# High-torque digital hobby servo, standard size

**Who and why**
- Builders of model cars, aircraft and small robots need more torque and speed from the servo bay they already have.
- It is a middle-priced product. Cost matters, but not ahead of torque.
- Volume: 30,000 a year.

**Performance at 6 V**
- 1.35 N m stall torque for at least one second, without burning out if held longer
- 0.45 N m working torque
- 582°/s, with quick changes of direction
- 120° commanded travel, set by pulses of 900 to 2100 µs
- Free play at the lever under 1.5°
- Lever included: 2.8 kg at 16 mm from the axis. Users also link closer in, to about 8 mm, and will stall it there.

**Must fit**
- Panel opening 41.5 × 21 mm, panel up to 3 mm thick, lead already attached
- Four fixing points on 48 × 10 mm, for 4.5 mm holes
- Output axis 10.25 mm from the middle of the opening
- Standard 25-tooth output, 5.9 mm across, with an M3 screw
- Receiver pins 0.64 mm square at 2.54 mm pitch; lead at least 220 mm
- Supply 4.8 to 6 V

**Limits**
- 30 mm below the mounting face, 52 mm overall with lever and screw
- 70 g

**Environment and service**
- Dry use with dust and vibration; no immersion
- Electronics reachable without opening the greased gears

**Making it**
- We have moulding, machining, gear cutting, grinding, heat treatment and electronics assembly, and regular suppliers of castings, sheet work, extrusions, rubber, springs, motors and bearings.

---

## What the lever does to the case

At 16 mm, 1.35 N m is 1.35 / 0.016 = 84 N on the rod. The working load of 2.8 kg is 27.5 N, or 0.44 N m. The speed is 97 rpm. The hard part is fitting that torque into a 21 mm wide opening, with the shaft pulled sideways well above its bearings.

## Motor and ratio

An iron-cored motor would be cheaper, but the gears multiply its rotor inertia by the ratio squared, and the brief wants quick reversals. A brushless motor needs more switches and rotor sensing. I choose a brushed coreless motor, 17 mm across and 18 mm long: 21,300 rpm, 1.3 Ω, 12.4 mN m stall.

A ratio of 207 gives 21,300 / 207 = 103 rpm unloaded, about 6% above the need. With just under 0.9 efficiency per mesh, or 0.64 over four, 4 A gives 10.8 mN m × 207 × 0.64 = 1.43 N m. The controller therefore limits current to 4 A, and folds it back to 1.35 A after 2 s of stall.

## Four meshes on two pins

Three meshes would need nearly 6:1 each. With a 10-tooth pinion that is a 59-tooth wheel, 18.1 mm across at module 0.3. Even a 21 mm wide case has only 17.9 mm between its 1.55 mm walls. Four meshes fit: 10:46, 12:48 and 14:46 at module 0.3, then 12:41 at module 0.4. Module 0.3 is our finest hob.

In a straight line, the four centre distances add up to 37 mm before any gear radius is counted. So the train folds back: the first and third gears share a centre pin 10.6 mm from the output, and the second turns on a rear pin 9 mm behind it. The motor axis lies 0.6 mm from the rear pin's, so a moulded tower bridges the motor pinion and carries that pin. The second wheel is a bell that covers the tower.

Tooth faces grow with torque: 1.0, 1.5, 2.0 and 4.0 mm. The last mesh carries 1.35 / 0.0082 = 165 N at the output gear's pitch circle. The third wheel and three compound pinions are case-hardening steel 16MnCr5, and so is the output gear in the model; to be moulded from powder, it must change to the similar grade 8620. The second wheel is 42CrMo4. The first wheel and motor pinion, at only about 6 to 7 N, are brass.

The pins are 1.98 mm hardened 100Cr6 in 2 mm bores, our smallest reamed size. Brass bushes spread their load in the plastic, except at the rear pin's foot, which is pressed straight into the tower.

## Holding the output shaft

A plain bush would be cheaper, but it would wear under the rod's side load and let the mesh open. I use two ball bearings. The lower, 6 × 12 × 3, sits inside the output gear on a spigot of the deck, so it takes no height of its own. The upper, 6 × 10 × 2.5, sits in the cover. Their centres are 8.65 mm apart, and the lever's mid-plane is 9.3 mm above the upper one.

Stalled at 16 mm, with the rod in the worst direction, the upper bearing takes 84 × 17.95 / 8.65 + 50 from the gear = 224 N. Its static rating is about 218 N. The lower has its own worst case with the rod pulling the other way: about 215 N against about 295 N.

A pin on the output gear meets two posts in the cover at 90° each way, 30° beyond commanded travel.

## Sensing the angle

A magnetic sensor would not wear, but a 220° potentiometer on the output axis costs less and reads the shaft directly. An acetal coupler grips its flat without play. It goes together one way only, and the sensor can be fitted after the gearbox is closed.

## Getting the heat out

Working torque takes about 1.35 A, so the winding makes 1.35² × 1.3 = 2.4 W cold and 3.0 W at 97 °C. An all-plastic case would trap it. The middle layer is therefore a slice of 6063 aluminium extrusion with a round cradle for the motor. Left as air, the 0.2 mm gap over about 410 mm² would cost some 57 K; filled with curing heat paste it costs under 1 K. The winding should settle near 97 °C of its permitted 125 °C, still to be confirmed at 3.0 W and tested.

## How the pieces are made

- **Top cover, gear deck, bottom cover and lever:** injection-moulded PA6-GF30. Walls are drafted and everything pulls up or down. Bearing and bush seats stay straight.
- **Middle case:** extruded, sawn, milled and anodised. All its inner shape follows one section; only rebates and notches are cut.
- **Output gear:** metal injection moulded with spline, stop pin and coupler pocket, then tapped, hobbed, hardened and ground.
- **Other gears:** turned and hobbed. Each compound pinion's teeth are turned down at one end and pressed into a toothed hole in its wheel, so torque does not rely on friction.
- **Pins:** hardened and ground. **Bushes:** turned brass.
- **Coupler:** moulded. **Grommet:** moulded nitrile rubber.
- **Film, foam and label:** die-cut.

Motor, potentiometer, bearings, screws and plug are bought.

## Board and lead

One 35.2 × 16.6 mm board lies under the motor. It hangs on the motor's soldered terminals, and its output end rests on a foot of the rubber grommet. The three-core lead leaves 4 mm above the servo's underside, low enough for the servo to tilt through the panel lead first. Three thin sensor wires have a slack loop. No wire crosses a moving joint.

## Assembly and service

1. Press both pins into the deck, fit the motor from below and pull it up with two screws from above.
2. Drop in the first gear, second gear, output gear and third gear. The second gear and the output gear both overhang the first wheel, and the third wheel overhangs them, so the first gear must go in first and the third last.
3. Add the upper bearing and grease, lower the cover over the pins and drive its two screws. The gearbox is now closed.
4. From below, fit the potentiometer, middle case, heat paste, film, board, grommet and bottom cover, with four long screws.
5. Push on the lever and screw it down.

Removing the four long screws opens the electronics. The two cover screws keep the gears shut.

## Check against the brief

The bearing change under "Stall at the lever", the new motor winding, the output gear's powder grade and its mesh's new backlash are not yet in the model that follows, and they hold up release.

- **Stall torque, 1.35 N m:** 1.43 N m calculated at 4 A; to be tested with real gear losses. Missed when warm: at 97 °C, 6 V drives only 6 / 1.67 = 3.6 A, for 1.28 N m, so the winding needs a lower resistance. Burn-out protection depends on the controller's software, which must fold back sooner when warm: 2 s at 21 W heats the 2 g rotor by some 50 K, past 125 °C; to be tested.
- **Working load, 0.45 N m and 2.8 kg at 16 mm:** heat to be tested. The bearings hold it: even at the 7 mm hole the upper one sees about 150 N of its 218 N.
- **Stall at the lever:** missed. The upper bearing is about 3% over its static rating at 16 mm and takes about 450 N, twice its rating, at the 7 mm hole. There the lower one is over as well, at about 332 N against 295 N. As 4 A may give 1.43 N m, 6% more, the upper bearing must give way to one with a static rating above 477 N and the lower to one above 352 N, with both loads worked out again at the new spacing and the measured stall torque. This costs a wider boss, a thinner rim under the output gear's teeth, whose strength must be checked, and perhaps some of the 5.5 mm of height to spare. An upper bearing of larger diameter also needs new stops: the posts begin 5.2 mm from the axis, so the cover can't be lowered over anything much more than 10 mm across. Stall at the innermost and outermost holes then needs a test.
- **Speed, 582°/s:** 619°/s before drag, 619 × (1 − 0.26 / 4.6) = 584°/s cold at the 0.26 A expected running free. Missed when warm, at about 574°/s with the winding at 97 °C, so the new winding must also be slightly faster; to be tested. **Quick reversals:** not shown; to be worked out from the rotor's inertia.
- **Travel, 120°:** met, with stops 180° apart. **Pulse response:** to be tested with the software.
- **Free play under 1.5°:** about 0.8° estimated at nominal sizes, more when moulded seats lie at the far end of their 0.13 mm zone; to be tested.
- **Panel opening:** body 40.5 × 20.5 mm. Tilting through a 3 mm panel needs an estimated 41.2 mm of the 41.5; to be tested.
- **Fixing points, output position, spline and screw:** met, as specified: 48 × 10 mm, 10.25 mm, 25 teeth at 5.9 mm, M3.
- **Plug and lead:** met, about 250 mm outside the case against 220 mm. The contacts are rated 3 A and see 4 A for 2 s at stall; to be tested, and exchanged for stronger ones unless their maker allows it.
- **Supply, 4.8 to 6 V:** to be tested at the low end.
- **Height:** met, 26.8 of 30 mm below the mounting face and 46.5 of 52 mm over the lever's screw, before the bearing change.
- **Mass:** met, about 60 of 70 g; the board's components, not yet modelled, must fit in the rest.
- **Dust and vibration:** overlapping lips and a grommet, no seals; to be tested.
- **Service access:** met, with the gears left shut; to reach the board's upper face, its two motor joints must be unsoldered.
- **Cost:** not costed; prices and capacity for 30,000 a year must be worked out.

Two more weak spots: the first mesh runs brass on brass at 20,000 rpm, so its life needs a test and perhaps a steel pinion, and the gear centres depend on two mouldings at the limit of their accuracy. A seat 0.065 mm too close takes 2 × 0.065 × tan 20° = 0.047 mm of backlash, more than the output mesh's 0.04 mm, which must be set again.

design.py (build123d, millimetres) builds the pieces and their assembly, and ends with product, the parts list, where each made piece names the folder of its shop programs. Its other words: bodies: what moves as one, the first standing still; joins: how the copies of a body hold; joints: a tree, each at 0 in the pose drawn; couples: gears, screws, belts and cables; cables: drawn only; order: each copy with the way it comes from, and how far; show: about six seconds of the product at work; stands: false if it is held, hung or bolted down; mounted: what a wall, door or bench holds; in_place: wound, tied or threaded where it sits; yearly: how many are made in a year; spec: the ratings, loads, sizes and flows of such a product; drives: what moves each axis; tools: tool points with their payload; tolerances: datums, sizes and fits that matter, by piece. Part 1 of 2:

FILE: design.py
"""Standard-size digital servo: coreless motor, four metal spur meshes, 25-tooth output with a four-arm horn."""
from math import acos, atan2, cos, degrees, hypot, pi, radians, sin, tan

from build123d import *


# Case: four layers. Heights named Z_ count from the floor.
CASE_L, CASE_W, CASE_H, CASE_R = 40.5, 20.5, 37.5, 0.8
Z_MIDDLE, Z_DECK, Z_COVER = 5.0, 17.7, 24.5
DRAFT, STEEP_DRAFT, SHUT_OFF, EDGE_R, FINE_R, SEAM = 0.6, 1.5, 3, 0.3, 0.15, 0.1
INNER_R, MOULD_PLAY, LEAD_IN, MOUTH_ANGLE, SEAT_ANGLE = 0.4, 0.15, 0.15, 45, 25  # inside corners, loose fits and lead-ins
RIM, LIP, LIP_H, LIP_PLAY, REBATE_H = 0.8, 0.7, 0.8, 0.05, 1.0  # lips that set the layers on each other
WALL = RIM + LIP_PLAY + LIP
SIDE_LIP_L, SIDE_LIP_X, END_LIP_L, END_LIP_Y = 8.0, 10.0, 2.0, 4.4
KEY_W, KEY_H, KEY_Y = 1.4, 0.6, 1.6  # the middle case fits one way round
CASE_SCREW_X, CASE_SCREW_Y, CASE_SCREW_D, CASE_SCREW_L = 17.8, 7.8, 2.0, 28.0
CASE_HOLE, CASE_PILOT, CASE_PILOT_DEPTH, COLUMN_R = 2.3, 1.7, 6.2, 2.1
CASE_SCREWS = [(i * CASE_SCREW_X, j * CASE_SCREW_Y) for i in (1, -1) for j in (1, -1)]

# Gear train, 207 : 1, greased. A mesh is (module, pinion teeth, wheel teeth). The gears have 0.3 of end float on each pin, and stand at its middle.
MESH_1 = (0.3, 10, 46)
MESH_2, MESH_3, MESH_4 = (0.3, 12, 48), (0.3, 14, 46), (0.4, 12, 41)
SHIFT, PRESSURE_ANGLE = 0.4, 20  # pinions shifted out, wheels in
BACKLASH, OUTPUT_BACKLASH = 0.06, 0.04  # of a mesh, all taken off its wheel
X_OUTPUT = 10.25
X_CENTRE = X_OUTPUT - MESH_4[0] * (MESH_4[1] + MESH_4[2]) / 2
X_REAR = X_CENTRE - MESH_2[0] * (MESH_2[1] + MESH_2[2]) / 2
X_MOTOR = X_CENTRE - MESH_1[0] * (MESH_1[1] + MESH_1[2]) / 2  # nearer than the rear pin, so that the first wheel drops past the tower
Z_GEAR_1, FACE_1, PINION_1_L, SEAT_1_D = 23.1, 1.0, 3.4, 3.7
THRUST_D, THRUST_L = 3.0, 0.5  # a collar on the first pinion carries the third gear and clears the output gear
Z_WHEEL_2, FACE_2, Z_PINION_2, PINION_2_L, SEAT_2_D, SEAT_2_L = 24.6, 1.5, 28.15, 4.7, 4.3, 2.2
BELL_D, BELL_BORE = 10.0, 7.5  # the second wheel covers the deck's tower
Z_PINION_3, FACE_3, PINION_3_L, SEAT_3_D = 26.6, 2.0, 6.3, 4.9
SEAT_PRESS, SEAT_RELIEF = 0.02, 0.2  # a pinion's stub teeth are a light press in its wheel, which leaves its bore running free on the pin
Z_MOTOR_PINION, MOTOR_PINION_L, MOTOR_PINION_BORE, TOOTH_LEAD_IN = 22.5, 1.8, 1.45, 0.3
GEAR_BORE, BORE_CHAMFER, PIN_D, PIN_CHAMFER = 2.0, 0.1, 1.98, 0.3
Z_PIN_TOP, Z_REAR_PIN = 34.8, 25.5
PIN_FOOT_D, PIN_FOOT_L = 2.04, 1.4  # the centre pin's knurled foot is pressed into the deck's bush
BUSH_SEAT, BUSH_L, Z_UPPER_BUSH, DECK_BUSH_SEAT, DECK_BUSH_L, BUSH_PRESS, BUSH_CHAMFER = 3.2, 2.0, 33.0, 3.6, 1.6, 0.04, 0.1

# Output gear and shaft; the spline is the 25T standard of this class, 5.9 across.
Z_HUB, HUB_D, Z_TEETH, FACE_4, COLLAR_D = 24.5, 15.0, 26.35, 4.0, 6.5
SPLINE_TEETH, SPLINE_D, SPLINE_ROOT_D, SPLINE_LAND, SPLINE_L, Z_SHAFT_END = 25, 5.9, 5.3, 0.12, 4.0, 42.7
SHAFT_THREAD, SHAFT_PITCH, THREAD_DEPTH = 3.0, 0.5, 5.0
UPPER_BEARING, LOWER_BEARING, Z_UPPER_BEARING = (6.0, 10.0, 2.5), (6.0, 12.0, 3.0), 33.4  # bore, outside, width
END_PLAY, BEARING_PRESS, BEARING_SLIP, BEARING_RELIEF_D, BEARING_RELIEF_H = 0.2, 0.01, 0.01, 10.5, 0.2
COUPLER_D, COUPLER_H, COUPLER_KEY, COUPLER_PRESS, GATE_FLAT = 4.8, 2.0, 1.7, 0.08, 0.5  # one flat keys it in the gear, one on the sensor's shaft
COUPLER_HOLE, COUPLER_GRIP = 2.8, 0.05  # the hole clears the shaft's sides; the free wall behind the gate's flat presses the shaft onto its flat
Z_COUPLER = Z_HUB + LOWER_BEARING[2] + BEARING_RELIEF_H
# The lower bearing is pressed into the gear; both inner rings slip on, so that no fitting force passes through balls
JOURNAL_D, SPIGOT_D, RECESS_D, NECK_D = UPPER_BEARING[0] - BEARING_SLIP, LOWER_BEARING[0] - BEARING_SLIP, LOWER_BEARING[1] - BEARING_PRESS, 5.92
STOP_D, STOP_H, STOP_EDGE, STOP_PIN_R, STOP_ANGLE = 3.4, 2.6, 0.2, 5.6, 90  # the stop pin is part of the gear
TRAVEL = 120  # as commanded; by hand the shaft turns on to the stops

# Top cover; the tabs have the standard-size servo's hole pattern, 48 x 10.
Z_TAB, TAB_T, TAB_L, TAB_W, TAB_R = 26.8, 2.5, 54.2, 20.2, 2.0
MOUNT_X, MOUNT_Y, MOUNT_D, MOUNT_SLOT = 48.0, 10.0, 4.5, 2.6
TAB_RIB_L, TAB_RIB_W, TAB_RIB_H = 50.4, 1.3, 1.1
Z_SHOULDER, Z_CAMBER, Z_SHOULDER_END = 31.7, 32.8, 32.2  # the shoulder arches from the motor end to the output end
Z_HUMP, HUMP_W, HUMP_R, HUMP_BLEND, X_SLOPE_TOP, X_SLOPE_FOOT = 35.1, 17.8, 9.6, 6.0, -15.0, -20.1
FOOT_BLEND, TAB_BLEND, COVE_DIP = 1.0, 0.6, 0.02  # hollow blends along the hump's foot and the tabs' roots
PANEL_L, PANEL_W, PANEL_R, PANEL_DEPTH = 4.4, 15.4, 0.6, 0.25
X_LABEL, FRAME_L, FRAME_W, FRAME_R, Z_FRAME, FRAME_RIM, FRAME_DEPTH = -7.3, 11.8, 17.0, 0.9, 36.2, 0.8, 0.3
LABEL_L, LABEL_W, LABEL_R, LABEL_T = 9.9, 15.1, 0.6, 0.1
PAD_D, Z_PAD = 4.4, 35.7
BOSS_D, Z_BOSS, CROWN_D, Z_CROWN, DOME_D, DOME_H = 13.0, 36.5, 11.4, 36.8, 10.2, 0.45
NOSE_D, NOSE_TAPER, SHAFT_HOLE = 8.0, 10, 6.3  # under the horn
BOSS_RIBS, BOSS_RIB_R, BOSS_RIB_W, BOSS_RIB_H = 6, 8.5, 0.9, 0.7
COVER_SCREW_X, COVER_SCREW_Y, Z_COVER_SCREW, COVER_SCREW_BOSS, COVER_SCREW_RECESS = 3.3, 8.3, 34.3, 3.3, 3.7
SMALL_SCREW_D, COVER_SCREW_L, SMALL_HOLE, SMALL_PILOT = 1.6, 16.0, 1.75, 1.3
COVER_SCREWS = [(COVER_SCREW_X, j * COVER_SCREW_Y) for j in (1, -1)]
ROOF, Z_INNER_BOSS, INNER_BOSS_D, OUTPUT_ROOM_R = 1.2, 33.2, 5.6, 8.8
Z_POST, POST_R, POST_FROM, POST_TO, SEAT_RELIEF_D, SEAT_RELIEF_H = 30.75, 5.2, 98, 133, 7.6, 0.15  # stop posts, bearing seat

# Gear deck
Z_PLATE, PLATE_T, WHEEL_ROOM_R = 21.4, 1.4, 7.25
TOWER_D, Z_TOWER_ROOF, TOWER_ROOF_T, TOWER_TOP_D, TOWER_PIN_HOLE = 6.8, 24.6, 1.2, 4.2, 1.96
Z_TOWER_TOP, MOTOR_PILOT_D, MOTOR_HOLE = 28.0, 4.62, 1.85
SHOULDER_D, SPIGOT_L, POT_SHAFT_HOLE = 7.2, 2.9, 3.1
BUSH_PAD_D, BUSH_PAD_H, POT_BOSS_D, POT_BAR_W, POT_PAD_H = 5.6, 1.0, 6.4, 3.6, 1.0

# Middle case
EXTRUSION_WALL, CRADLE_D, CRADLE_MOUTH, DIE_R, REBATE_R = 1.3, 17.4, 45, 0.45, 1.6
PASTE_MOUTH = 52  # heat paste fills the gap between motor and cradle, up to this angle from the mouth's middle
NIB_H = 1.25  # nibs that guide the case screws

# Bottom cover
BASE_EDGE_R, NOTCH_R, NOTCH_H = 1.3, 2.15, 1.7
FLOOR, LEDGE_R, Z_LEDGE = 1.0, 3.0, 2.3

# Horn
HORN_ANGLE, Z_HORN_TOP, HORN_T, HORN_R = 46, 45.3, 2.7, 18.1
ARM_W, ARM_KNEE, ARM_TIP_W, ARM_TIP_R, ARM_ROOT_R = 7.5, 8.1, 3.3, 1.4, 1.5
HORN_HOLE, HORN_HOLE_FIRST, HORN_HOLE_PITCH, HORN_HOLES = 1.4, 7.0, 3.0, 4
HORN_RECESS_D, HORN_RECESS_H = 9.0, 0.6
HORN_HUB_D, HORN_SCREW_HOLE, SOCKET_L, SOCKET_GRIP = 8.6, 3.25, 3.8, 0.03
HORN_SCREW_L, HORN_HEAD_D, HORN_HEAD_H, HORN_WASHER_D, HORN_WASHER_T = 6.0, 5.8, 1.2, 7.0, 0.6

# Motor and potentiometer
MOTOR_D, MOTOR_L, MOTOR_SHAFT, MOTOR_NOSE_D, MOTOR_NOSE_H = 17.0, 18.0, 1.5, 4.5, 0.8
MOTOR_SCREW_Y, MOTOR_SCREW_L, TERMINAL_Y, TERMINAL_D, TERMINAL_L = 5.5, 3.0, 6.0, 0.8, 1.4
MOTOR_KEY_X, MOTOR_KEY_HOLE, MOTOR_KEY_DEPTH, PEG_D, PEG_H = -5.5, 1.6, 1.4, 1.4, 1.1  # a peg of the deck enters the odd hole in the motor's face and fixes its polarity
MOTOR_PLATE, CAN_T, MAGNET_D, MAGNET_END, BRUSH_CAP, ROTOR_END = 2.4, 0.9, 12.8, 13.5, 15.5, 16.5  # depths from the motor's face
WINDING_T, AIR_GAP, END_GAP, MOTOR_THREAD_L, SMALL_PITCH, SHAFT_PLAY = 0.6, 0.3, 0.5, 2.2, 0.35, 0.04
Z_POT, POT_L, POT_W, POT_H, POT_EAR_T, POT_SCREW_Y, POT_SCREW_L = 19.0, 10.4, 9.6, 4.2, 0.8, 6.6, 5.0
POT_NOSE_D, POT_NOSE_H, POT_KEY_W, POT_KEY_H, POT_SHAFT_D, POT_FLAT = 4.0, 2.0, 1.2, 1.0, 2.5, 0.75
POT_LUG_X, POT_LUG_PITCH, POT_LUG_L, POT_LUG_W, POT_LUG_T = 4.6, 2.0, 1.2, 0.9, 0.3
POT_R, POT_EAR_W, POT_EAR_HOLE, POT_FLOOR, Z_POT_FLAT, POT_FLAT_L = 1.0, 3.4, 2.0, 1.0, 27.2, 2.3
MOTOR_SCREWS = [(X_MOTOR, j * MOTOR_SCREW_Y) for j in (1, -1)]
POT_SCREWS = [(X_OUTPUT, j * POT_SCREW_Y) for j in (1, -1)]

# Board, insulators, lead and plug
BOARD_L, BOARD_W, BOARD_T, BOARD_NOTCH_R, Z_BOARD = 35.2, 16.6, 0.8, 3.3, 2.5  # its corners pass the bottom cover's ledges
LEAD_HOLE, SENSOR_HOLE, TERMINAL_HOLE = 1.0, 0.7, 1.0
LEAD_PADS = [(13.6, k * 2.2) for k in (1, 0, -1)]  # ground, supply, signal
SENSOR_PADS = [(11.6 + k * 1.8, 6.4) for k in (1, 0, -1)]  # ground, wiper, 3.3 V
TERMINAL_PADS = [(X_MOTOR, j * TERMINAL_Y) for j in (1, -1)]
X_CAPACITOR = 9.1
FILM_NOTCH, FILM_T = 3.0, 0.1
FOAM_L, FOAM_R, FOAM_T = 6.0, 0.5, 2.4  # drawn free; the capacitor squeezes it by a third
WIRE_D = 1.4
Z_LEAD = Z_BOARD + BOARD_T + WIRE_D / 2  # the lead lies on the board, low enough to tilt through a panel opening of 41.5 x 21
WIRE_GRIP, GROMMET_SQUEEZE = 0.2, 0.3  # the grommet grips the lead, and its notch the grommet
SENSOR_WIRE_D, SENSOR_PITCH, X_SLACK, Z_SLACK, SLACK_R = 0.6, 0.7, 8.0, 8.5, 2.6  # the sensor wires' slack loop
GROMMET_W, GROMMET_H, GROMMET_FLANGE, GROMMET_INSIDE, GROMMET_OUTSIDE, GROMMET_TAPER = 6.2, 3.2, 0.9, 0.9, 0.9, 8
BOARD_REST = 1.0  # the board's free end lies so far on the grommet's foot
NOTCH_W, Z_NOTCH_FLOOR, Z_NOTCH_TOP = GROMMET_W - GROMMET_SQUEEZE, Z_LEAD - (GROMMET_H - GROMMET_SQUEEZE) / 2, Z_LEAD + (GROMMET_H - GROMMET_SQUEEZE) / 2
PLUG_L, PLUG_H, PLUG_T, PLUG_GRIP_L, PLUG_STEP, PLUG_BEVEL = 13.6, 7.9, 2.7, 4.6, 0.12, 0.55
PLUG_PITCH, PLUG_CELL, PLUG_PIN, CONTACT_L = 2.54, 1.7, 0.64, 11.0  # JR socket, for square pins at 0.1 inch
PLUG_NOSE, PLUG_FUNNEL = 0.7, 22
LATCH_X, LATCH_L, LATCH_W = 9.1, 2.4, 1.3  # windows of the contacts' latches
PLUG_AT, PLUG_ANGLE = (-34.4, 2.3), -95

LEAD_TWIST = (26.4, -1.0, 3.9)
LEAD_DROP = [(27.9, -5.0, 3.2), (26.2, -9.6, 2.6), (22.6, -14.6, 2.3)]
LEAD_FRONT = [(17.0, -19.4), (10.6, -21.8), (2.2, -22.4), (-6.3, -21.2), (-13.7, -18.0), (-19.9, -13.4), (-24.1, -7.6), (-25.5, -1.1), (-24.6, 4.7), (-21.9, 9.4)]
LEAD_BEHIND = [(-17.5, 12.6), (-8, 15), (8, 14.5), (24, 13), (36, 18), (37, 28), (27, 32), (12, 28.5), (-3, 26.8)]
LEAD_RETURN = [(-12.3, 26.6), (-18.3, 25.2), (-23.4, 22.8), (-27.4, 19.2)]
LEAD_FAN = [(-30.4, 14.6, 2.6, 1.45), (-32.8, 8.6, 3.4, 1.8)]  # x, y, height and pitch of the wires

UP = (Align.CENTER, Align.CENTER, Align.MIN)
DOWN = (Align.CENTER, Align.CENTER, Align.MAX)


def polar(r, angle):
    return r * cos(radians(angle)), r * sin(radians(angle))


def tip_d(module, teeth, shift):
    return module * (teeth + 2 + 2 * shift)


def root_d(module, teeth, shift):
    return module * (teeth - 2.5 + 2 * shift)


def toothed(module, teeth, shift, backlash=0, tip=None, root=None):
    """Section of an involute gear, with a tooth on +x."""
    alpha = radians(PRESSURE_ANGLE)
    base = module * teeth / 2 * cos(alpha)
    top, bottom = (tip or tip_d(module, teeth, shift)) / 2, (root or root_d(module, teeth, shift)) / 2
    start = bottom if base < bottom + 0.02 else base

    def half(r):
        roll = acos(min(base / r, 1))
        return degrees((pi / 2 + 2 * shift * tan(alpha) - backlash / module) / teeth + tan(alpha) - alpha - tan(roll) + roll)

    step, flank = 360 / teeth, (start, (start + top) / 2, top)
    arc = lambda *points: Edge.make_three_point_arc(*(polar(r, a) for r, a in points))
    tooth = [arc(*((r, -half(r)) for r in flank)), arc((top, -half(top)), (top, 0), (top, half(top))), arc(*((r, half(r)) for r in flank[::-1]))]
    if start > bottom:
        tooth = [Edge.make_line(polar(bottom, -half(start)), polar(start, -half(start))), *tooth, Edge.make_line(polar(start, half(start)), polar(bottom, half(start)))]
    tooth.append(arc((bottom, half(start)), (bottom, step / 2), (bottom, step - half(start))))
    return Face(Wire([edge.rotate(Axis.Z, k * step) for k in range(teeth) for edge in tooth]))


def serration(under=0):
    """Section of the 25T spline, with a tooth on +x; a socket is a little under size."""
    tip, root, step = (SPLINE_D - under) / 2, (SPLINE_ROOT_D - under) / 2, 360 / SPLINE_TEETH
    land = degrees(SPLINE_LAND / SPLINE_D)
    with BuildSketch() as section:
        Polygon(*[polar(r, k * step + a) for k in range(SPLINE_TEETH) for r, a in ((tip, -land), (tip, land), (root, step / 2 - land), (root, step / 2 + land))], align=None)
    return section.sketch


def turned(*points):
    """Half section of a round piece, from (radius, height) points."""
    with BuildSketch(Plane.XZ) as section:
        Polygon(*points, align=None)
    return section.sketch


def sector(centre, inner, outer, middle, half):
    """Wedge about a centre, between two radii."""
    with BuildSketch() as wedge:
        with Locations(centre):
            Polygon((0, 0), polar(3 * outer, middle - half), polar(3 * outer, middle + half), align=None)
            Circle(outer, mode=Mode.INTERSECT)
            if inner:
                Circle(inner, mode=Mode.SUBTRACT)
    return wedge.sketch


def corners(radius):
    """The case's four corners, out to a radius round each screw."""
    with BuildSketch() as plan:
        with GridLocations(CASE_L, CASE_W, 2, 2):
            RectangleRounded(CASE_L - 2 * (CASE_SCREW_X - radius), CASE_W - 2 * (CASE_SCREW_Y - radius), radius)
    return plan.sketch


def room(wall, column=COLUMN_R, bosses=()):
    """Inside of a moulded layer, between its walls and screw columns."""
    with BuildSketch() as plan:
        Rectangle(CASE_L - 2 * wall, CASE_W - 2 * wall)
        add(corners(column), mode=Mode.SUBTRACT)
        if bosses:
            with Locations(*bosses):
                Circle(COVER_SCREW_BOSS / 2, mode=Mode.SUBTRACT)
    return plan.sketch


def lips():
    """Eight lips along the inner edge of a wall."""
    with BuildSketch() as plan:
        with GridLocations(2 * SIDE_LIP_X, CASE_W - 2 * WALL + LIP, 2, 2):
            Rectangle(SIDE_LIP_L, LIP)
        with GridLocations(CASE_L - 2 * WALL + LIP, 2 * END_LIP_Y, 2, 2):
            Rectangle(LIP, END_LIP_L)
    return plan.sketch


def post(diameter, height, angle=DRAFT):
    """Drafted boss or core pin that stands on z = 0, or hangs from it."""
    end = diameter / 2 - abs(height) * tan(radians(angle))
    with BuildPart() as pin:
        revolve(turned((0, 0), (diameter / 2, 0), (end, height), (0, height)), Axis.Z)
    return pin.part


def peg(diameter, height, lead_in=EDGE_R):
    """A post with a chamfered end."""
    with BuildPart() as pin:
        add(post(diameter, height))
        chamfer(pin.edges().sort_by(Axis.Z)[-1 if height > 0 else 0], lead_in)
    return pin.part


def drafted(plan, height, angle=DRAFT):
    """A level sketch extruded up or down, its sides leaning in from it."""
    way, solids = Vector(0, 0, 1 if height > 0 else -1), []
    for face in plan.faces():
        solid = Solid.extrude(face, (0, 0, height))
        sides = [f for f in solid.faces() if f.bounding_box().size.Z > abs(height) / 2]
        solids.append(solid.draft(sides, Plane(face.center(), z_dir=way), angle))
    return Part(solids)


def rounded(plan, height, radius, angle=DRAFT):
    """A drafted pad or rib, rounded along its top."""
    return Part([solid.fillet(radius, solid.faces().sort_by(Axis.Z)[-1].edges()) for solid in drafted(plan, height, angle).solids()])


def tray(plan, depth):
    """A drafted pocket, rounded along its floor."""
    pocket = drafted(plan, depth).solid()
    return pocket.fillet(INNER_R, pocket.faces().sort_by(Axis.Z)[-1 if depth > 0 else 0].edges())


SLOPE = degrees(atan2(Z_HUMP - Z_SHOULDER, X_SLOPE_TOP - X_SLOPE_FOOT))
SLOPE_PLANE = Plane(((X_SLOPE_TOP + X_SLOPE_FOOT) / 2, 0, (Z_HUMP + Z_SHOULDER) / 2 - Z_COVER)).rotated((0, -SLOPE, 0))


def hump(wall):
    """The raised gear housing of the top cover or, with a wall, the room in it."""
    foot = Z_SHOULDER - wall - INNER_R
    with BuildPart() as raised:
        with BuildSketch(Plane.XY.offset(foot - Z_COVER)) as plan:
            with Locations((X_OUTPUT, 0)):
                Rectangle(X_OUTPUT - X_SLOPE_FOOT - FINE_R, HUMP_W - 2 * wall, align=(Align.MAX, Align.CENTER))
                Circle(HUMP_R - wall)
            fillet([v for v in plan.vertices() if 0 < v.X < X_OUTPUT - 1], HUMP_BLEND)
        add(drafted(plan.sketch, Z_HUMP - wall - foot, STEEP_DRAFT))
        split(bisect_by=SLOPE_PLANE.offset(-wall - PANEL_DEPTH if wall else 0), keep=Keep.BOTTOM)
        slope = raised.faces().filter_by(SLOPE_PLANE)[0].edges().sort_by(Axis.Z)[-3:-1]
        fillet(raised.edges().group_by(Axis.Z)[-1] + slope, EDGE_R)
    return raised.part


def cove(radius):
    """Section of a hollow blend in the corner between +x and +y; its ends dip just under both faces."""
    with BuildSketch() as section:
        with Locations((-SEAM, -SEAM)):
            Rectangle(radius + SEAM, radius + SEAM, align=(Align.MIN, Align.MIN))
        with Locations((radius - COVE_DIP, radius - COVE_DIP)):
            Circle(radius, mode=Mode.SUBTRACT)
    return section.sketch


def make_top_cover():
    level = lambda z: Plane.XY.offset(z - Z_COVER)
    at = lambda z, *spots: [(x, y, z - Z_COVER) for x, y in spots]
    output, pins, ceiling = (X_OUTPUT, 0), [(X_CENTRE, 0), (X_REAR, 0)], Z_HUMP - ROOF
    with BuildPart() as headroom:
        add(hump(ROOF))
        add(drafted(room(WALL, bosses=COVER_SCREWS), Z_HUMP - Z_COVER), mode=Mode.INTERSECT)
        add(tray(room(WALL, bosses=COVER_SCREWS), Z_SHOULDER - ROOF - Z_COVER))
        add(drafted(room(RIM, bosses=COVER_SCREWS), REBATE_H))
        with Locations(*at(Z_COVER, output)):
            add(post(2 * OUTPUT_ROOM_R, Z_POST - Z_COVER))
    with BuildPart() as cover:
        with BuildSketch(level(Z_TAB)) as outline:
            RectangleRounded(CASE_L, CASE_W, CASE_R)
        add(drafted(outline.sketch, Z_HUMP - Z_TAB))
        with BuildSketch(Plane.XZ) as arch:
            with BuildLine():
                camber = ThreePointArc((-CASE_L / 2, Z_SHOULDER - Z_COVER), (0, Z_CAMBER - Z_COVER), (CASE_L / 2, Z_SHOULDER_END - Z_COVER))
                Polyline(camber @ 1, (CASE_L / 2, CASE_H - Z_COVER), (-CASE_L / 2, CASE_H - Z_COVER), camber @ 0)
            make_face()
        extrude(arch.sketch, CASE_W, both=True, mode=Mode.SUBTRACT)
        fillet(cover.faces().sort_by(Axis.Z)[-1].edges(), EDGE_R)
        add(drafted(outline.sketch, Z_COVER - Z_TAB))
        # slotted mounting tabs, each with a rib
        with BuildSketch(level(Z_TAB)) as tabs:
            RectangleRounded(TAB_L, TAB_W, TAB_R)
            with GridLocations(MOUNT_X, MOUNT_Y, 2, 2):
                Circle(MOUNT_D / 2, mode=Mode.SUBTRACT)
            with GridLocations(TAB_L, MOUNT_Y, 2, 2):
                Rectangle(TAB_L - MOUNT_X, MOUNT_SLOT, mode=Mode.SUBTRACT)
        add(rounded(tabs.sketch, TAB_T, FINE_R))
        root = Plane((CASE_L / 2 - (TAB_T + TAB_BLEND) * tan(radians(DRAFT)), 0, Z_TAB + TAB_T - Z_COVER), x_dir=(1, 0, 0), z_dir=(0, -1, 0))
        mirror(extrude(root * cove(TAB_BLEND), CASE_W / 2 - CASE_R, both=True), Plane.YZ)
        with BuildSketch(level(Z_TAB + TAB_T)) as rib:
            SlotOverall(TAB_RIB_L, TAB_RIB_W)
        add(rounded(rib.sketch, TAB_RIB_H, EDGE_R, STEEP_DRAFT))
        # gear hump with its sloped panel, the label's frame and the pad over the centre pin
        add(hump(0))
        arch_axis = Axis(Plane.XZ.from_local_coords(camber.arc_center), (0, -1, 0))
        radial = (Vector(COVER_SCREW_X, 0, Z_CAMBER - Z_COVER) - arch_axis.position).normalized()
        flank = HUMP_W / 2 - (Z_CAMBER - Z_SHOULDER + FOOT_BLEND) * tan(radians(STEEP_DRAFT))
        foot = Plane(arch_axis.position + radial * camber.radius + (0, flank, 0), x_dir=(0, 1, 0), z_dir=Vector(0, 1, 0).cross(radial))
        blend = revolve(foot * cove(FOOT_BLEND), arch_axis, degrees((COVER_SCREW_X + CASE_L / 2) / camber.radius), mode=Mode.PRIVATE)
        blend = split(blend, SLOPE_PLANE.offset(-EDGE_R), Keep.BOTTOM, mode=Mode.PRIVATE)
        add([blend, mirror(blend, Plane.XZ, mode=Mode.PRIVATE)])
        with BuildSketch(SLOPE_PLANE) as panel:
            RectangleRounded(PANEL_L, PANEL_W, PANEL_R)
        extrude(panel.sketch, PANEL_DEPTH / cos(radians(SLOPE)), dir=(0, 0, -1), mode=Mode.SUBTRACT)
        with BuildSketch(level(Z_HUMP - EDGE_R)) as frame:
            with Locations((X_LABEL, 0)):
                RectangleRounded(FRAME_L, FRAME_W, FRAME_R)
        add(drafted(frame.sketch, Z_FRAME - Z_HUMP + EDGE_R, STEEP_DRAFT))
        fillet(cover.edges().group_by(Axis.Z)[-1], FINE_R)
        with BuildSketch(level(Z_FRAME)) as recess:
            with Locations((X_LABEL, 0)):
                RectangleRounded(FRAME_L - 2 * FRAME_RIM, FRAME_W - 2 * FRAME_RIM, LABEL_R)
        add(drafted(recess.sketch, -FRAME_DEPTH, STEEP_DRAFT), mode=Mode.SUBTRACT)
        with Locations(*at(Z_HUMP, pins[0])):
            add(post(PAD_D, Z_PAD - Z_HUMP, STEEP_DRAFT))
        # stepped and domed shaft boss with six ribs
        with Locations(*at(Z_HUMP, output)):
            add(post(BOSS_D, Z_BOSS - Z_HUMP, STEEP_DRAFT))
        with Locations(*at(Z_BOSS, output)):
            add(post(CROWN_D, Z_CROWN - Z_BOSS, STEEP_DRAFT))
        with Locations(*at(Z_CROWN, output)):
            Cone(DOME_D / 2, SHAFT_HOLE / 2, DOME_H, align=UP)
            add(post(NOSE_D, CASE_H - Z_CROWN, NOSE_TAPER))
        with BuildSketch(level(Z_HUMP)) as ribs:
            with Locations(output), PolarLocations(BOSS_RIB_R, BOSS_RIBS):
                Rectangle(BOSS_RIB_R - CROWN_D / 2, BOSS_RIB_W, align=(Align.MAX, Align.CENTER))
        add(rounded(ribs.sketch, BOSS_RIB_H, FINE_R, STEEP_DRAFT))
        with Locations(*at(Z_SHOULDER - EDGE_R, *COVER_SCREWS)):
            add(post(COVER_SCREW_BOSS, Z_COVER_SCREW - Z_SHOULDER + EDGE_R))
        # gear room, with two stop posts that cup the stop pin, and pads under the screw recesses
        add(headroom.part, mode=Mode.SUBTRACT)
        with BuildSketch(level(ceiling)) as stops:
            for side in (1, -1):
                add(sector(output, POST_R, HUMP_W / 2 - EDGE_R, side * (POST_FROM + POST_TO) / 2, (POST_TO - POST_FROM) / 2))
                with Locations(Vector(output) + polar(STOP_PIN_R, side * STOP_ANGLE)):
                    Circle(STOP_D / 2, mode=Mode.SUBTRACT)
        add(drafted(stops.sketch, Z_POST - ceiling))
        with BuildSketch(level(ceiling)) as pads:
            with Locations(*COVER_SCREWS):
                Circle(COVER_SCREW_RECESS / 2 + RIM)
            Rectangle(CASE_L, HUMP_W - ROOF, mode=Mode.INTERSECT)
        add(drafted(pads.sketch, Z_INNER_BOSS - ceiling, STEEP_DRAFT))
        # screw holes
        with Locations(*at(Z_COVER_SCREW, *COVER_SCREWS)):
            add(post(COVER_SCREW_RECESS, Z_FRAME - Z_COVER_SCREW, -STEEP_DRAFT), mode=Mode.SUBTRACT)
            add(post(SMALL_HOLE, Z_COVER - Z_COVER_SCREW, -DRAFT), mode=Mode.SUBTRACT)
        with Locations(*at(Z_COVER, *CASE_SCREWS)):
            add(post(CASE_PILOT, CASE_PILOT_DEPTH), mode=Mode.SUBTRACT)
            add(post(CASE_SCREW_D + SEAM, EDGE_R, MOUTH_ANGLE), mode=Mode.SUBTRACT)
        # seats of the pin bushes and the upper bearing
        with Locations(*at(ceiling, *pins)):
            add(post(INNER_BOSS_D, Z_INNER_BOSS - ceiling, STEEP_DRAFT))
        with Locations(*at(Z_INNER_BOSS, *pins)):
            Cylinder(BUSH_SEAT / 2, Z_UPPER_BUSH + BUSH_L - Z_INNER_BOSS, align=UP, mode=Mode.SUBTRACT)
            add(post(BUSH_SEAT + 2 * LEAD_IN, EDGE_R, MOUTH_ANGLE), mode=Mode.SUBTRACT)
        _, outside, width = UPPER_BEARING
        with Locations(*at(ceiling, output)):
            add(post(outside + 2 * ROOF, Z_UPPER_BEARING - ceiling, STEEP_DRAFT))
        with Locations(*at(Z_UPPER_BEARING, output)):
            Cylinder(outside / 2, width + END_PLAY, align=UP, mode=Mode.SUBTRACT)
            add(post(outside + 2 * LEAD_IN, 2 * EDGE_R, SEAT_ANGLE), mode=Mode.SUBTRACT)
            Cylinder(SEAT_RELIEF_D / 2, width + END_PLAY + SEAT_RELIEF_H, align=UP, mode=Mode.SUBTRACT)
            Cylinder(SHAFT_HOLE / 2, CASE_H - Z_UPPER_BEARING, align=UP, mode=Mode.SUBTRACT)
    return cover.part


def pinion_room():
    """The motor's pilot hole, which runs on up to the roof of the deck's tower."""
    return post(MOTOR_PILOT_D, Z_TOWER_ROOF - Z_PLATE, SHUT_OFF)


def make_gear_deck():
    level = lambda z: Plane.XY.offset(z - Z_DECK)
    at = lambda z, *spots: [(x, y, z - Z_DECK) for x, y in spots]
    output, centre, rear, motor = (X_OUTPUT, 0), (X_CENTRE, 0), (X_REAR, 0), (X_MOTOR, 0)
    floor, tower = Z_PLATE + PLATE_T, Z_TOWER_ROOF + TOWER_ROOF_T
    with BuildPart() as deck:
        with BuildSketch() as outline:
            RectangleRounded(CASE_L, CASE_W, CASE_R)
        add(drafted(outline.sketch, Z_COVER - Z_DECK))
        chamfer(deck.edges().group_by(Axis.Z)[-1], SEAM)
        with BuildSketch() as key:
            with Locations((-CASE_L / 2, KEY_Y)):
                Rectangle(WALL, KEY_W, align=(Align.MIN, Align.CENTER))
        add(drafted(key.sketch, -KEY_H, STEEP_DRAFT))
        # a tray on each side of the plate, and the lips
        add(tray(room(WALL, bosses=COVER_SCREWS), Z_PLATE - Z_DECK), mode=Mode.SUBTRACT)
        add(tray(level(Z_COVER) * room(WALL, bosses=COVER_SCREWS), floor - Z_COVER), mode=Mode.SUBTRACT)
        add(drafted(lips(), -LIP_H, STEEP_DRAFT))
        add(drafted(level(Z_COVER) * lips(), LIP_H, STEEP_DRAFT))
        # tower over the motor pinion and shoulder of the lower bearing, both cut back so that the first wheel drops straight in
        with Locations(*at(floor, rear)):
            add(post(TOWER_D, tower - floor, STEEP_DRAFT))
        with Locations(*at(Z_TOWER_ROOF, rear)):
            add(post(TOWER_TOP_D, Z_TOWER_TOP - Z_TOWER_ROOF))
        with Locations(*at(floor, output)):
            add(post(SHOULDER_D, Z_HUB - floor, STEEP_DRAFT))
        with Locations(*at(floor, centre)):
            add(post(2 * WHEEL_ROOM_R, Z_TOWER_TOP - floor, -DRAFT), mode=Mode.SUBTRACT)
        with Locations(*at(Z_PLATE, motor)):
            add(pinion_room(), mode=Mode.SUBTRACT)
        with Locations(*at(Z_PLATE, (X_MOTOR + MOTOR_KEY_X, 0))):
            add(peg(PEG_D, -PEG_H))
        with Locations(*at(Z_TOWER_TOP, rear)):
            Cylinder(TOWER_PIN_HOLE / 2, Z_TOWER_TOP - Z_REAR_PIN, align=DOWN, mode=Mode.SUBTRACT)
            add(post(TOWER_PIN_HOLE + 2 * LEAD_IN, -EDGE_R, MOUTH_ANGLE), mode=Mode.SUBTRACT)
        with Locations(*at(Z_HUB, output)):
            Cylinder(SPIGOT_D / 2, SPIGOT_L - EDGE_R, align=UP)
        with Locations(*at(Z_HUB + SPIGOT_L - EDGE_R, output)):
            add(post(SPIGOT_D, EDGE_R, SEAT_ANGLE))
        # seat of the centre bush, with a pad under it beside the motor
        with BuildSketch(level(Z_PLATE)) as pad:
            with Locations(centre):
                Circle(BUSH_PAD_D / 2)
            with Locations(motor):
                Circle(CRADLE_D / 2, mode=Mode.SUBTRACT)
        add(drafted(pad.sketch, -BUSH_PAD_H, STEEP_DRAFT))
        with Locations(*at(floor, centre)):
            Cylinder(DECK_BUSH_SEAT / 2, PLATE_T, align=DOWN, mode=Mode.SUBTRACT)
            add(post(DECK_BUSH_SEAT + 2 * LEAD_IN, -EDGE_R, MOUTH_ANGLE), mode=Mode.SUBTRACT)
        # seat of the potentiometer, with the slot for its key
        with BuildSketch(level(Z_PLATE)) as seat:
            with Locations(output):
                Circle(POT_BOSS_D / 2)
                Rectangle(POT_BAR_W, CASE_W - 2 * RIM)
        add(drafted(seat.sketch, Z_POT - Z_PLATE))
        with Locations(*at(Z_POT, output)):
            add(post(POT_NOSE_D + MOULD_PLAY, POT_NOSE_H + MOULD_PLAY), mode=Mode.SUBTRACT)
            add(post(POT_NOSE_D + 2 * EDGE_R, EDGE_R, MOUTH_ANGLE), mode=Mode.SUBTRACT)
            Box(POT_BOSS_D, POT_KEY_W + MOULD_PLAY, POT_KEY_H + MOULD_PLAY, align=(Align.MIN, Align.CENTER, Align.MIN), mode=Mode.SUBTRACT)
            add(post(POT_SHAFT_HOLE, Z_HUB + SPIGOT_L - Z_POT), mode=Mode.SUBTRACT)
        with Locations(*at(floor, *POT_SCREWS)):
            add(post(POT_BAR_W, POT_PAD_H, STEEP_DRAFT))
        # screw holes; the cover screws bite in and below the plate
        with Locations(*at(Z_POT, *POT_SCREWS)):
            add(post(SMALL_PILOT, floor + POT_PAD_H - Z_POT), mode=Mode.SUBTRACT)
        with Locations(*at(floor, *MOTOR_SCREWS)):
            add(post(MOTOR_HOLE, -PLATE_T, -DRAFT), mode=Mode.SUBTRACT)
        with Locations(*at(floor, *COVER_SCREWS)):
            add(post(MOTOR_HOLE, Z_COVER - floor, -STEEP_DRAFT), mode=Mode.SUBTRACT)
            add(post(SMALL_PILOT, Z_DECK - floor), mode=Mode.SUBTRACT)
        with Locations(*at(Z_COVER, *CASE_SCREWS)):
            add(post(CASE_HOLE, Z_DECK - Z_COVER, -DRAFT), mode=Mode.SUBTRACT)
    return deck.part


def case_section():
    """The extrusion: a tube with the motor's cradle and four open screw channels."""
    motor, wall = (X_MOTOR, 0), EXTRUSION_WALL
    inner_l, inner_w = CASE_L - 2 * wall, CASE_W - 2 * wall
    with BuildSketch() as voids:
        RectangleRounded(inner_l, inner_w, CASE_HOLE / 2)
        with Locations(motor):
            Circle(CRADLE_D / 2 + wall, mode=Mode.SUBTRACT)
            Circle(CRADLE_D / 2)
        add(sector(motor, 0, CRADLE_D / 2 + 1.2 * wall, 180, CRADLE_MOUTH) & Face.make_rect(inner_l, inner_w))
        fillet([v for v in voids.vertices() if hypot(v.X - X_MOTOR, v.Y) < CRADLE_D / 2 + wall + 0.01 and abs(v.Y) > CRADLE_D / 4], DIE_R)
        with Locations(*[(CASE_SCREW_X - CASE_HOLE / 2 - wall / 2, j * inner_w / 2) for j in (1, -1)]):
            SlotOverall(2 * NIB_H, wall, rotation=90, mode=Mode.SUBTRACT)
        with GridLocations(inner_l, 2 * CASE_SCREW_Y - CASE_HOLE - wall, 2, 2):
            SlotOverall(2 * NIB_H, wall, mode=Mode.SUBTRACT)
    with BuildSketch() as section:
        RectangleRounded(CASE_L, CASE_W, CASE_R)
        add(voids.sketch, mode=Mode.SUBTRACT)
    return section.sketch


def make_middle_case():
    height = Z_DECK - Z_MIDDLE
    with BuildPart() as case:
        extrude(case_section(), height)
        with BuildSketch(Plane.XY, Plane.XY.offset(height - REBATE_H)):  # rebates for the lips
            RectangleRounded(CASE_L - 2 * RIM, CASE_W - 2 * RIM, REBATE_R)
        extrude(amount=REBATE_H, mode=Mode.SUBTRACT)
        with Locations((-CASE_L / 2, KEY_Y, height)):
            Box(2 * WALL, KEY_W + 2 * LIP_PLAY, KEY_H + LIP_PLAY, align=DOWN, mode=Mode.SUBTRACT)
        with Locations((CASE_L / 2, 0, 0)):  # top of the grommet's notch
            Box(2 * WALL, NOTCH_W, Z_NOTCH_TOP - Z_MIDDLE, align=UP, mode=Mode.SUBTRACT)
    return case.part


def grommet_notch():
    """The bottom cover's share of the grommet's notch; it stands out beyond the wall."""
    with BuildSketch(Plane.XY.offset(Z_MIDDLE)) as plan:
        with Locations((CASE_L / 2, 0)):
            Rectangle(3 * WALL, NOTCH_W)
    return drafted(plan.sketch, Z_NOTCH_FLOOR - Z_MIDDLE, SHUT_OFF)


def make_bottom_cover():
    rim = Plane.XY.offset(Z_MIDDLE)
    with BuildPart() as hollow:  # room for the board, with a ledge over each screw's notch
        add(tray(rim * room(WALL), FLOOR - Z_MIDDLE))
        add(drafted(Plane.XY.offset(FLOOR) * corners(LEDGE_R), Z_LEDGE - FLOOR), mode=Mode.SUBTRACT)
    with BuildPart() as cover:
        with BuildSketch(rim) as outline:
            RectangleRounded(CASE_L, CASE_W, CASE_R)
        add(drafted(outline.sketch, -Z_MIDDLE))
        # a notch at each corner for the screw's head
        add(drafted(corners(NOTCH_R), NOTCH_H, STEEP_DRAFT), mode=Mode.SUBTRACT)
        fillet(cover.edges().group_by(Axis.Z)[0].sort_by(SortBy.LENGTH)[-4:], BASE_EDGE_R)
        add(hollow.part, mode=Mode.SUBTRACT)
        add(grommet_notch(), mode=Mode.SUBTRACT)
        add(drafted(rim * lips(), LIP_H, STEEP_DRAFT))
        with Locations(*[(x, y, NOTCH_H) for x, y in CASE_SCREWS]):
            add(post(CASE_HOLE, Z_MIDDLE - NOTCH_H, -DRAFT), mode=Mode.SUBTRACT)
    return cover.part


def make_horn():
    recess, socket = HORN_T - HORN_RECESS_H, Z_SHAFT_END - Z_HORN_TOP + HORN_T
    hub = socket - SOCKET_L
    arm = [(ARM_W / 2, -ARM_W / 2), (ARM_KNEE, -ARM_W / 2), (HORN_R, -ARM_TIP_W / 2), (HORN_R, ARM_TIP_W / 2), (ARM_KNEE, ARM_W / 2)]
    with BuildPart() as horn:
        with BuildSketch() as star:
            Polygon(*[Vector(p).rotate(Axis.Z, 90 * k) for k in range(4) for p in arm], align=None)
            fillet([v for v in star.vertices() if hypot(v.X, v.Y) < ARM_KNEE], ARM_ROOT_R)
            fillet([v for v in star.vertices() if hypot(v.X, v.Y) > HORN_R], ARM_TIP_R)
        add(drafted(star.sketch, HORN_T, STEEP_DRAFT))
        fillet(horn.edges().group_by(Axis.Z)[-1], FINE_R)
        add(post(HORN_HUB_D, hub, STEEP_DRAFT))
        fillet([e for e in horn.edges().filter_by(GeomType.CIRCLE) if e.is_closed and abs(e.arc_center.Z) < SEAM], INNER_R)
        with Locations((0, 0, HORN_T)):
            add(post(HORN_RECESS_D, -HORN_RECESS_H, STEEP_DRAFT), mode=Mode.SUBTRACT)
        with Locations((0, 0, recess)):
            add(post(HORN_SCREW_HOLE, socket - recess), mode=Mode.SUBTRACT)
        for k in range(HORN_HOLES):
            with Locations((0, 0, HORN_T)), PolarLocations(HORN_HOLE_FIRST + k * HORN_HOLE_PITCH, 4):
                add(post(HORN_HOLE, -HORN_T), mode=Mode.SUBTRACT)
        # 25T socket, a push fit with a lead-in
        add(drafted(Pos(0, 0, socket - SPLINE_L) * Rot(0, 0, -HORN_ANGLE) * serration(SOCKET_GRIP), SPLINE_L), mode=Mode.SUBTRACT)
        with Locations((0, 0, hub)):
            add(post(SPLINE_D + 2 * LEAD_IN, 2 * EDGE_R, MOUTH_ANGLE), mode=Mode.SUBTRACT)
    return horn.part


def spline():
    """The shaft's serrated end, with its lead-in."""
    end = Z_SHAFT_END - Z_HUB
    with BuildPart() as teeth:
        add(drafted(Pos(0, 0, end - SPLINE_L) * serration(), SPLINE_L))
        revolve(turned((SPLINE_ROOT_D / 2 - FINE_R, end), (SPLINE_D, end), (SPLINE_D, end - SPLINE_D + SPLINE_ROOT_D / 2 - FINE_R)), Axis.Z, mode=Mode.SUBTRACT)
    return teeth.part


def d_section(diameter, flat):
    """A round with one flat, toward -x, at a distance from its axis."""
    with BuildSketch() as section:
        Circle(diameter / 2)
        with Locations((-flat, 0)):
            Rectangle(diameter, diameter, align=(Align.MAX, Align.CENTER), mode=Mode.SUBTRACT)
    return section.sketch


def make_output_gear():
    seat, seat_l, recess, width = JOURNAL_D, UPPER_BEARING[2], RECESS_D, LOWER_BEARING[2]
    teeth, collar, end = Z_TEETH - Z_HUB, Z_UPPER_BEARING - Z_HUB, Z_SHAFT_END - Z_HUB
    with BuildPart() as gear:
        Cylinder(HUB_D / 2, teeth, align=UP)
        extrude(Pos(0, 0, teeth) * toothed(MESH_4[0], MESH_4[2], -SHIFT, OUTPUT_BACKLASH), FACE_4)
        revolve(turned((0, teeth), (COLLAR_D / 2, teeth), (COLLAR_D / 2, collar), (seat / 2, collar), (seat / 2, collar + seat_l),
                       (NECK_D / 2, collar + seat_l + EDGE_R), (NECK_D / 2, end - SPLINE_L), (0, end - SPLINE_L)), Axis.Z)
        add(spline())
        with Locations((STOP_PIN_R, 0, teeth + FACE_4)):
            add(peg(STOP_D, STOP_H, STOP_EDGE))
        # lower bearing's recess, the coupler's pocket and the screw's hole
        Cylinder(recess / 2, width, align=UP, mode=Mode.SUBTRACT)
        add(post(recess + 2 * LEAD_IN, 2 * EDGE_R, SEAT_ANGLE), mode=Mode.SUBTRACT)
        Cylinder(BEARING_RELIEF_D / 2, width + BEARING_RELIEF_H, align=UP, mode=Mode.SUBTRACT)
        extrude(Pos(0, 0, Z_COUPLER - Z_HUB) * d_section(COUPLER_D, COUPLER_KEY), COUPLER_H, mode=Mode.SUBTRACT)
        with Locations((0, 0, end)):
            Hole(SHAFT_THREAD / 2, THREAD_DEPTH)
            Hole((SHAFT_THREAD - SHAFT_PITCH) / 2)
    return gear.part


def pinion(mesh, length, seat_d, seat_l, collar=0):
    """A pinion whose teeth are turned down to stubs at z = 0, where its wheel sits."""
    module, teeth, _ = mesh
    seat, outside = seat_d / 2, tip_d(module, teeth, SHIFT)
    with BuildPart() as gear:
        extrude(toothed(module, teeth, SHIFT), length)
        revolve(turned((seat - LEAD_IN, 0), (outside, 0), (outside, seat_l), (seat, seat_l), (seat, LEAD_IN)), Axis.Z, mode=Mode.SUBTRACT)
        if collar:
            revolve(turned((THRUST_D / 2, length - collar), (outside, length - collar), (outside, length), (THRUST_D / 2, length)), Axis.Z, mode=Mode.SUBTRACT)
        Cylinder(GEAR_BORE / 2, length, align=UP, mode=Mode.SUBTRACT)
        chamfer([e for e in gear.edges().filter_by(GeomType.CIRCLE) if e.is_closed and e.radius < THRUST_D / 2 - SEAM], BORE_CHAMFER)
    return gear.part


def stub_hole(mesh, seat_d):
    """The toothed hole of a wheel, for the pinion of the next mesh."""
    module, teeth, _ = mesh
    return toothed(module, teeth, SHIFT, tip=seat_d - SEAT_PRESS, root=round(root_d(module, teeth, SHIFT) + SEAT_RELIEF, 1))


def wheel(mesh, face, next_mesh, seat_d):
    with BuildPart() as gear:
        extrude(toothed(mesh[0], mesh[2], -SHIFT, BACKLASH), face)
        extrude(stub_hole(next_mesh, seat_d), face, mode=Mode.SUBTRACT)
    return gear.part


def make_first_gear_wheel():
    return wheel(MESH_1, FACE_1, MESH_2, SEAT_1_D)


def make_first_gear_pinion():
    return pinion(MESH_2, PINION_1_L, SEAT_1_D, FACE_1, THRUST_L)


def make_second_gear_wheel():
    inside = Z_PINION_2 - Z_WHEEL_2
    with BuildPart() as gear:
        Cylinder(BELL_D / 2, inside + SEAT_2_L, align=UP)
        chamfer(gear.edges().sort_by(Axis.Z)[-1], EDGE_R)
        extrude(toothed(MESH_2[0], MESH_2[2], -SHIFT, BACKLASH), FACE_2)
        Cylinder(BELL_BORE / 2, inside, align=UP, mode=Mode.SUBTRACT)
        extrude(stub_hole(MESH_3, SEAT_2_D), inside + SEAT_2_L, mode=Mode.SUBTRACT)
    return gear.part


def make_second_gear_pinion():
    return pinion(MESH_3, PINION_2_L, SEAT_2_D, SEAT_2_L)


def make_third_gear_wheel():
    return wheel(MESH_3, FACE_3, MESH_4, SEAT_3_D)


def make_third_gear_pinion():
    return pinion(MESH_4, PINION_3_L, SEAT_3_D, FACE_3)


def make_motor_pinion():
    module, teeth, _ = MESH_1
    tip = tip_d(module, teeth, SHIFT) / 2
    with BuildPart() as gear:
        extrude(toothed(module, teeth, SHIFT), MOTOR_PINION_L)
        # the teeth are chamfered at both ends, so that the first wheel finds the mesh
        for end, way in ((0, 1), (MOTOR_PINION_L, -1)):
            revolve(turned((tip - TOOTH_LEAD_IN, end), (tip + TOOTH_LEAD_IN, end), (tip + TOOTH_LEAD_IN, end + 2 * way * TOOTH_LEAD_IN)), Axis.Z, mode=Mode.SUBTRACT)
        Cylinder(MOTOR_PINION_BORE / 2, MOTOR_PINION_L, align=UP, mode=Mode.SUBTRACT)
    return gear.part


def pin(length, foot=0):
    with BuildPart() as rod:
        Cylinder(PIN_D / 2, length, align=UP)
        if foot:
            Cylinder(PIN_FOOT_D / 2, foot, align=UP)
        ends = rod.edges().filter_by(GeomType.CIRCLE).sort_by(Axis.Z)
        chamfer([ends[0], ends[-1]], PIN_CHAMFER)
    return rod.part


def make_centre_pin():
    return pin(Z_PIN_TOP - Z_PLATE, PIN_FOOT_L)


def make_rear_pin():
    return pin(Z_PIN_TOP - Z_REAR_PIN)


def bush(seat, length):
    with BuildPart() as sleeve:
        Cylinder((seat + BUSH_PRESS) / 2, length, align=UP)
        Cylinder(GEAR_BORE / 2, length, align=UP, mode=Mode.SUBTRACT)
        chamfer(sleeve.edges().filter_by(GeomType.CIRCLE), BUSH_CHAMFER)
    return sleeve.part


def make_pin_bush():
    return bush(BUSH_SEAT, BUSH_L)


def make_deck_bush():
    return bush(DECK_BUSH_SEAT, DECK_BUSH_L)

def make_coupler():
    """Grips the potentiometer's shaft across its flat, without lash; funnelled and chamfered at both ends, so that either may lead."""
    with BuildSketch() as hole:
        add(d_section(COUPLER_HOLE, POT_FLAT))
        with Locations((POT_SHAFT_D / 2 - COUPLER_GRIP, 0)):
            Rectangle(COUPLER_HOLE, COUPLER_HOLE, align=(Align.MIN, Align.CENTER), mode=Mode.SUBTRACT)
    with BuildPart() as coupler:
        with BuildSketch():
            add(d_section(COUPLER_D + COUPLER_PRESS, COUPLER_KEY + COUPLER_PRESS / 2))
            Rectangle(COUPLER_D - 2 * GATE_FLAT, 2 * COUPLER_D, mode=Mode.INTERSECT)
            add(hole.sketch, mode=Mode.SUBTRACT)
        extrude(amount=COUPLER_H)
        ends = coupler.faces().filter_by(Axis.Z)
        chamfer([e for end in ends for e in end.inner_wires()[0].edges()], EDGE_R)
        ends = coupler.faces().filter_by(Axis.Z)
        chamfer([e for end in ends for e in end.outer_wire().edges()], EDGE_R)
    return coupler.part


def lead_slot(start, length):
    """The way of the flat lead through the grommet."""
    with BuildPart() as slot:
        with BuildSketch(Plane.YZ.offset(start)):
            SlotOverall(3 * WIRE_D - WIRE_GRIP, WIRE_D - WIRE_GRIP)
        extrude(amount=length)
    return slot.part


def make_cable_grommet():
    """Nose, neck and inner flange; the flange's foot stands on the bottom cover's floor and carries the board's free end."""
    wide, inside, floor = GROMMET_W + 2 * GROMMET_FLANGE, -WALL - GROMMET_INSIDE, FLOOR - Z_LEAD
    toe, rest = (BOARD_L - CASE_L) / 2 - BOARD_REST, Z_BOARD - Z_LEAD
    with BuildPart() as grommet:
        Box(WALL, GROMMET_W, GROMMET_H, align=(Align.MAX, Align.CENTER, Align.CENTER))
        with BuildSketch(Plane.YZ):
            RectangleRounded(wide, GROMMET_H, GROMMET_FLANGE)
        extrude(amount=GROMMET_OUTSIDE, taper=GROMMET_TAPER)
        with BuildSketch(Plane.XZ) as flange:
            Polygon((toe, floor), (-WALL, floor), (-WALL, GROMMET_H / 2), (inside, GROMMET_H / 2), (inside, rest), (toe, rest), align=None)
            fillet(flange.vertices().group_by(Axis.Y)[0], INNER_R)
        extrude(amount=wide / 2, both=True)
        add(lead_slot(inside, GROMMET_OUTSIDE - inside), mode=Mode.SUBTRACT)
    return grommet.part


def board_outline():
    with BuildSketch() as outline:
        Rectangle(BOARD_L, BOARD_W)
        add(corners(BOARD_NOTCH_R), mode=Mode.SUBTRACT)
    return outline.sketch


def make_control_board():
    with BuildPart() as board:
        extrude(board_outline(), BOARD_T)
        for pads, hole in ((LEAD_PADS, LEAD_HOLE), (SENSOR_PADS, SENSOR_HOLE), (TERMINAL_PADS, TERMINAL_HOLE)):
            with Locations(*pads):
                Hole(hole / 2)
    return board.part


def make_insulating_film():
    with BuildPart() as film:
        with BuildSketch():
            Circle(MOTOR_D / 2)
            with GridLocations(0, MOTOR_D, 1, 2):
                SlotCenterToCenter(MOTOR_D - 2 * TERMINAL_Y, FILM_NOTCH, rotation=90, mode=Mode.SUBTRACT)
        extrude(amount=FILM_T)
    return film.part


def make_foam_pad():
    with BuildPart() as pad:
        with BuildSketch():
            RectangleRounded(FOAM_L, FOAM_L, FOAM_R)
        extrude(amount=FOAM_T)
    return pad.part


def make_label():
    with BuildPart() as label:
        with BuildSketch():
            RectangleRounded(LABEL_L, LABEL_W, LABEL_R)
        extrude(amount=LABEL_T)
    return label.part


# Bought parts


def make_motor():
    """Can, inner magnet and brush cap of the coreless motor; its face is z = 0."""
    r, bore = MOTOR_D / 2, (MOTOR_SHAFT + SHAFT_PLAY) / 2
    with BuildPart() as motor:
        Cylinder(r, MOTOR_L, align=DOWN)
        fillet(motor.edges().filter_by(GeomType.CIRCLE), INNER_R)
        Cylinder(MOTOR_NOSE_D / 2, MOTOR_NOSE_H, align=UP)
        revolve(turned((0, MOTOR_NOSE_H), (0, -ROTOR_END), (bore, -ROTOR_END), (bore, -BRUSH_CAP), (r - CAN_T, -BRUSH_CAP), (r - CAN_T, -MOTOR_PLATE),
                       (MAGNET_D / 2, -MOTOR_PLATE), (MAGNET_D / 2, -MAGNET_END), (bore, -MAGNET_END), (bore, MOTOR_NOSE_H)), Axis.Z, mode=Mode.SUBTRACT)
        with GridLocations(0, 2 * MOTOR_SCREW_Y, 1, 2):
            Cylinder(SMALL_SCREW_D / 2, MOTOR_THREAD_L, align=DOWN, mode=Mode.SUBTRACT)
        with Locations((MOTOR_KEY_X, 0)):
            Cylinder(MOTOR_KEY_HOLE / 2, MOTOR_KEY_DEPTH, align=DOWN, mode=Mode.SUBTRACT)
        with Locations((0, 0, -MOTOR_L)), GridLocations(0, 2 * TERMINAL_Y, 1, 2):
            Cylinder(TERMINAL_D / 2, TERMINAL_L, align=DOWN)
    return motor.part


def make_motor_rotor():
    """Shaft and self-supporting cup winding."""
    cup, shaft, end, tail = MAGNET_D / 2 + AIR_GAP, MOTOR_SHAFT / 2, Z_MOTOR_PINION + MOTOR_PINION_L - Z_PLATE, SHAFT_PLAY - ROTOR_END
    rim, inside, outside = -MOTOR_PLATE - END_GAP, -MAGNET_END - END_GAP, END_GAP - BRUSH_CAP
    with BuildPart() as rotor:
        revolve(turned((0, end), (0, tail), (shaft, tail), (shaft, outside), (cup + WINDING_T, outside), (cup + WINDING_T, rim), (cup, rim), (cup, inside),
                       (shaft, inside), (shaft, end - LEAD_IN), (shaft - LEAD_IN, end)), Axis.Z)
    return rotor.part


def make_heat_paste():
    """The film between the motor's can and its cradle."""
    with BuildPart() as paste:
        with BuildSketch():
            Circle(CRADLE_D / 2)
            Circle(MOTOR_D / 2, mode=Mode.SUBTRACT)
            add(sector((0, 0), 0, CRADLE_D, 180, PASTE_MOUTH), mode=Mode.SUBTRACT)
        extrude(amount=Z_DECK - Z_MIDDLE - 2 * REBATE_H)
    return paste.part


def make_potentiometer():
    with BuildPart() as pot:
        with BuildSketch():
            RectangleRounded(POT_L, POT_W, POT_R)
        extrude(amount=-POT_H)
        with BuildSketch():
            SlotCenterToCenter(2 * POT_SCREW_Y, POT_EAR_W, rotation=90)
            with GridLocations(0, 2 * POT_SCREW_Y, 1, 2):
                Circle(POT_EAR_HOLE / 2, mode=Mode.SUBTRACT)
        extrude(amount=-POT_EAR_T)
        Cylinder(POT_NOSE_D / 2, POT_NOSE_H, align=UP)
        Box(POT_BOSS_D / 2, POT_KEY_W, POT_KEY_H, align=(Align.MIN, Align.CENTER, Align.MIN))
        with Locations((0, 0, POT_NOSE_H)):
            Cylinder((POT_SHAFT_D + SHAFT_PLAY) / 2, POT_NOSE_H + POT_H - POT_FLOOR, align=DOWN, mode=Mode.SUBTRACT)
        with Locations((POT_LUG_X, 0, -POT_H)), GridLocations(0, POT_LUG_PITCH, 1, 3):
            Box(POT_LUG_T, POT_LUG_W, POT_LUG_L, align=DOWN)
    return pot.part


def make_potentiometer_shaft():
    with BuildPart() as shaft:
        with Locations((0, 0, Z_POT_FLAT - Z_POT)):
            Cylinder(POT_SHAFT_D / 2, Z_POT_FLAT - Z_POT + POT_H - POT_FLOOR - SHAFT_PLAY, align=DOWN)
        extrude(Pos(0, 0, Z_POT_FLAT - Z_POT) * d_section(POT_SHAFT_D, POT_FLAT), POT_FLAT_L)
        chamfer(shaft.edges().group_by(Axis.Z)[-1], LEAD_IN)
    return shaft.part


def inner_ring(bore, outside, width):
    with BuildPart() as ring:
        Cylinder(bore / 2 + (outside - bore) / 8, width, align=UP)
        Cylinder(bore / 2, width, align=UP, mode=Mode.SUBTRACT)
    return ring.part


def outer_ring(bore, outside, width):
    """The outer ring, with balls and cage as a plain band."""
    band, race, back = bore / 2 + (outside - bore) / 8 + SHAFT_PLAY, outside / 2 - (outside - bore) / 8, EDGE_R
    with BuildPart() as ring:
        revolve(turned((race, 0), (outside / 2, 0), (outside / 2, width), (race, width), (race, width - back), (band, width - back), (band, back), (race, back)), Axis.Z)
    return ring.part


def make_upper_bearing_inner():
    return inner_ring(*UPPER_BEARING)


def make_upper_bearing_outer():
    return outer_ring(*UPPER_BEARING)


def make_lower_bearing_inner():
    return inner_ring(*LOWER_BEARING)


def make_lower_bearing_outer():
    return outer_ring(*LOWER_BEARING)


def screw(d, length, head_d, head_h, point, washer=(0, 0), rounding=0.6, cross=0.3):
    """Cross-recessed pan head screw; point is the (length, diameter) of its tip, rounding and cross are shares of the head."""
    top = washer[1] + head_h
    with BuildPart() as bolt:
        Cylinder(head_d / 2, top, align=UP)
        fillet(bolt.edges().sort_by(Axis.Z)[-1], rounding * head_h)
        if washer[1]:
            Cylinder(washer[0] / 2, washer[1], align=UP)
        revolve(turned((0, 0), (0, -length), (point[1] / 2, -length), (d / 2, point[0] - length), (d / 2, 0)), Axis.Z)
        with BuildSketch(Plane.XZ):
            with Locations((0, top)):
                Polygon((-cross * head_d, 0), (-0.1 * head_d, -0.75 * top), (0.1 * head_d, -0.75 * top), (cross * head_d, 0), align=None)
        blade = extrude(amount=0.1 * head_d, both=True, mode=Mode.SUBTRACT)
        add(blade, rotation=(0, 0, 90), mode=Mode.SUBTRACT)
    return bolt.part
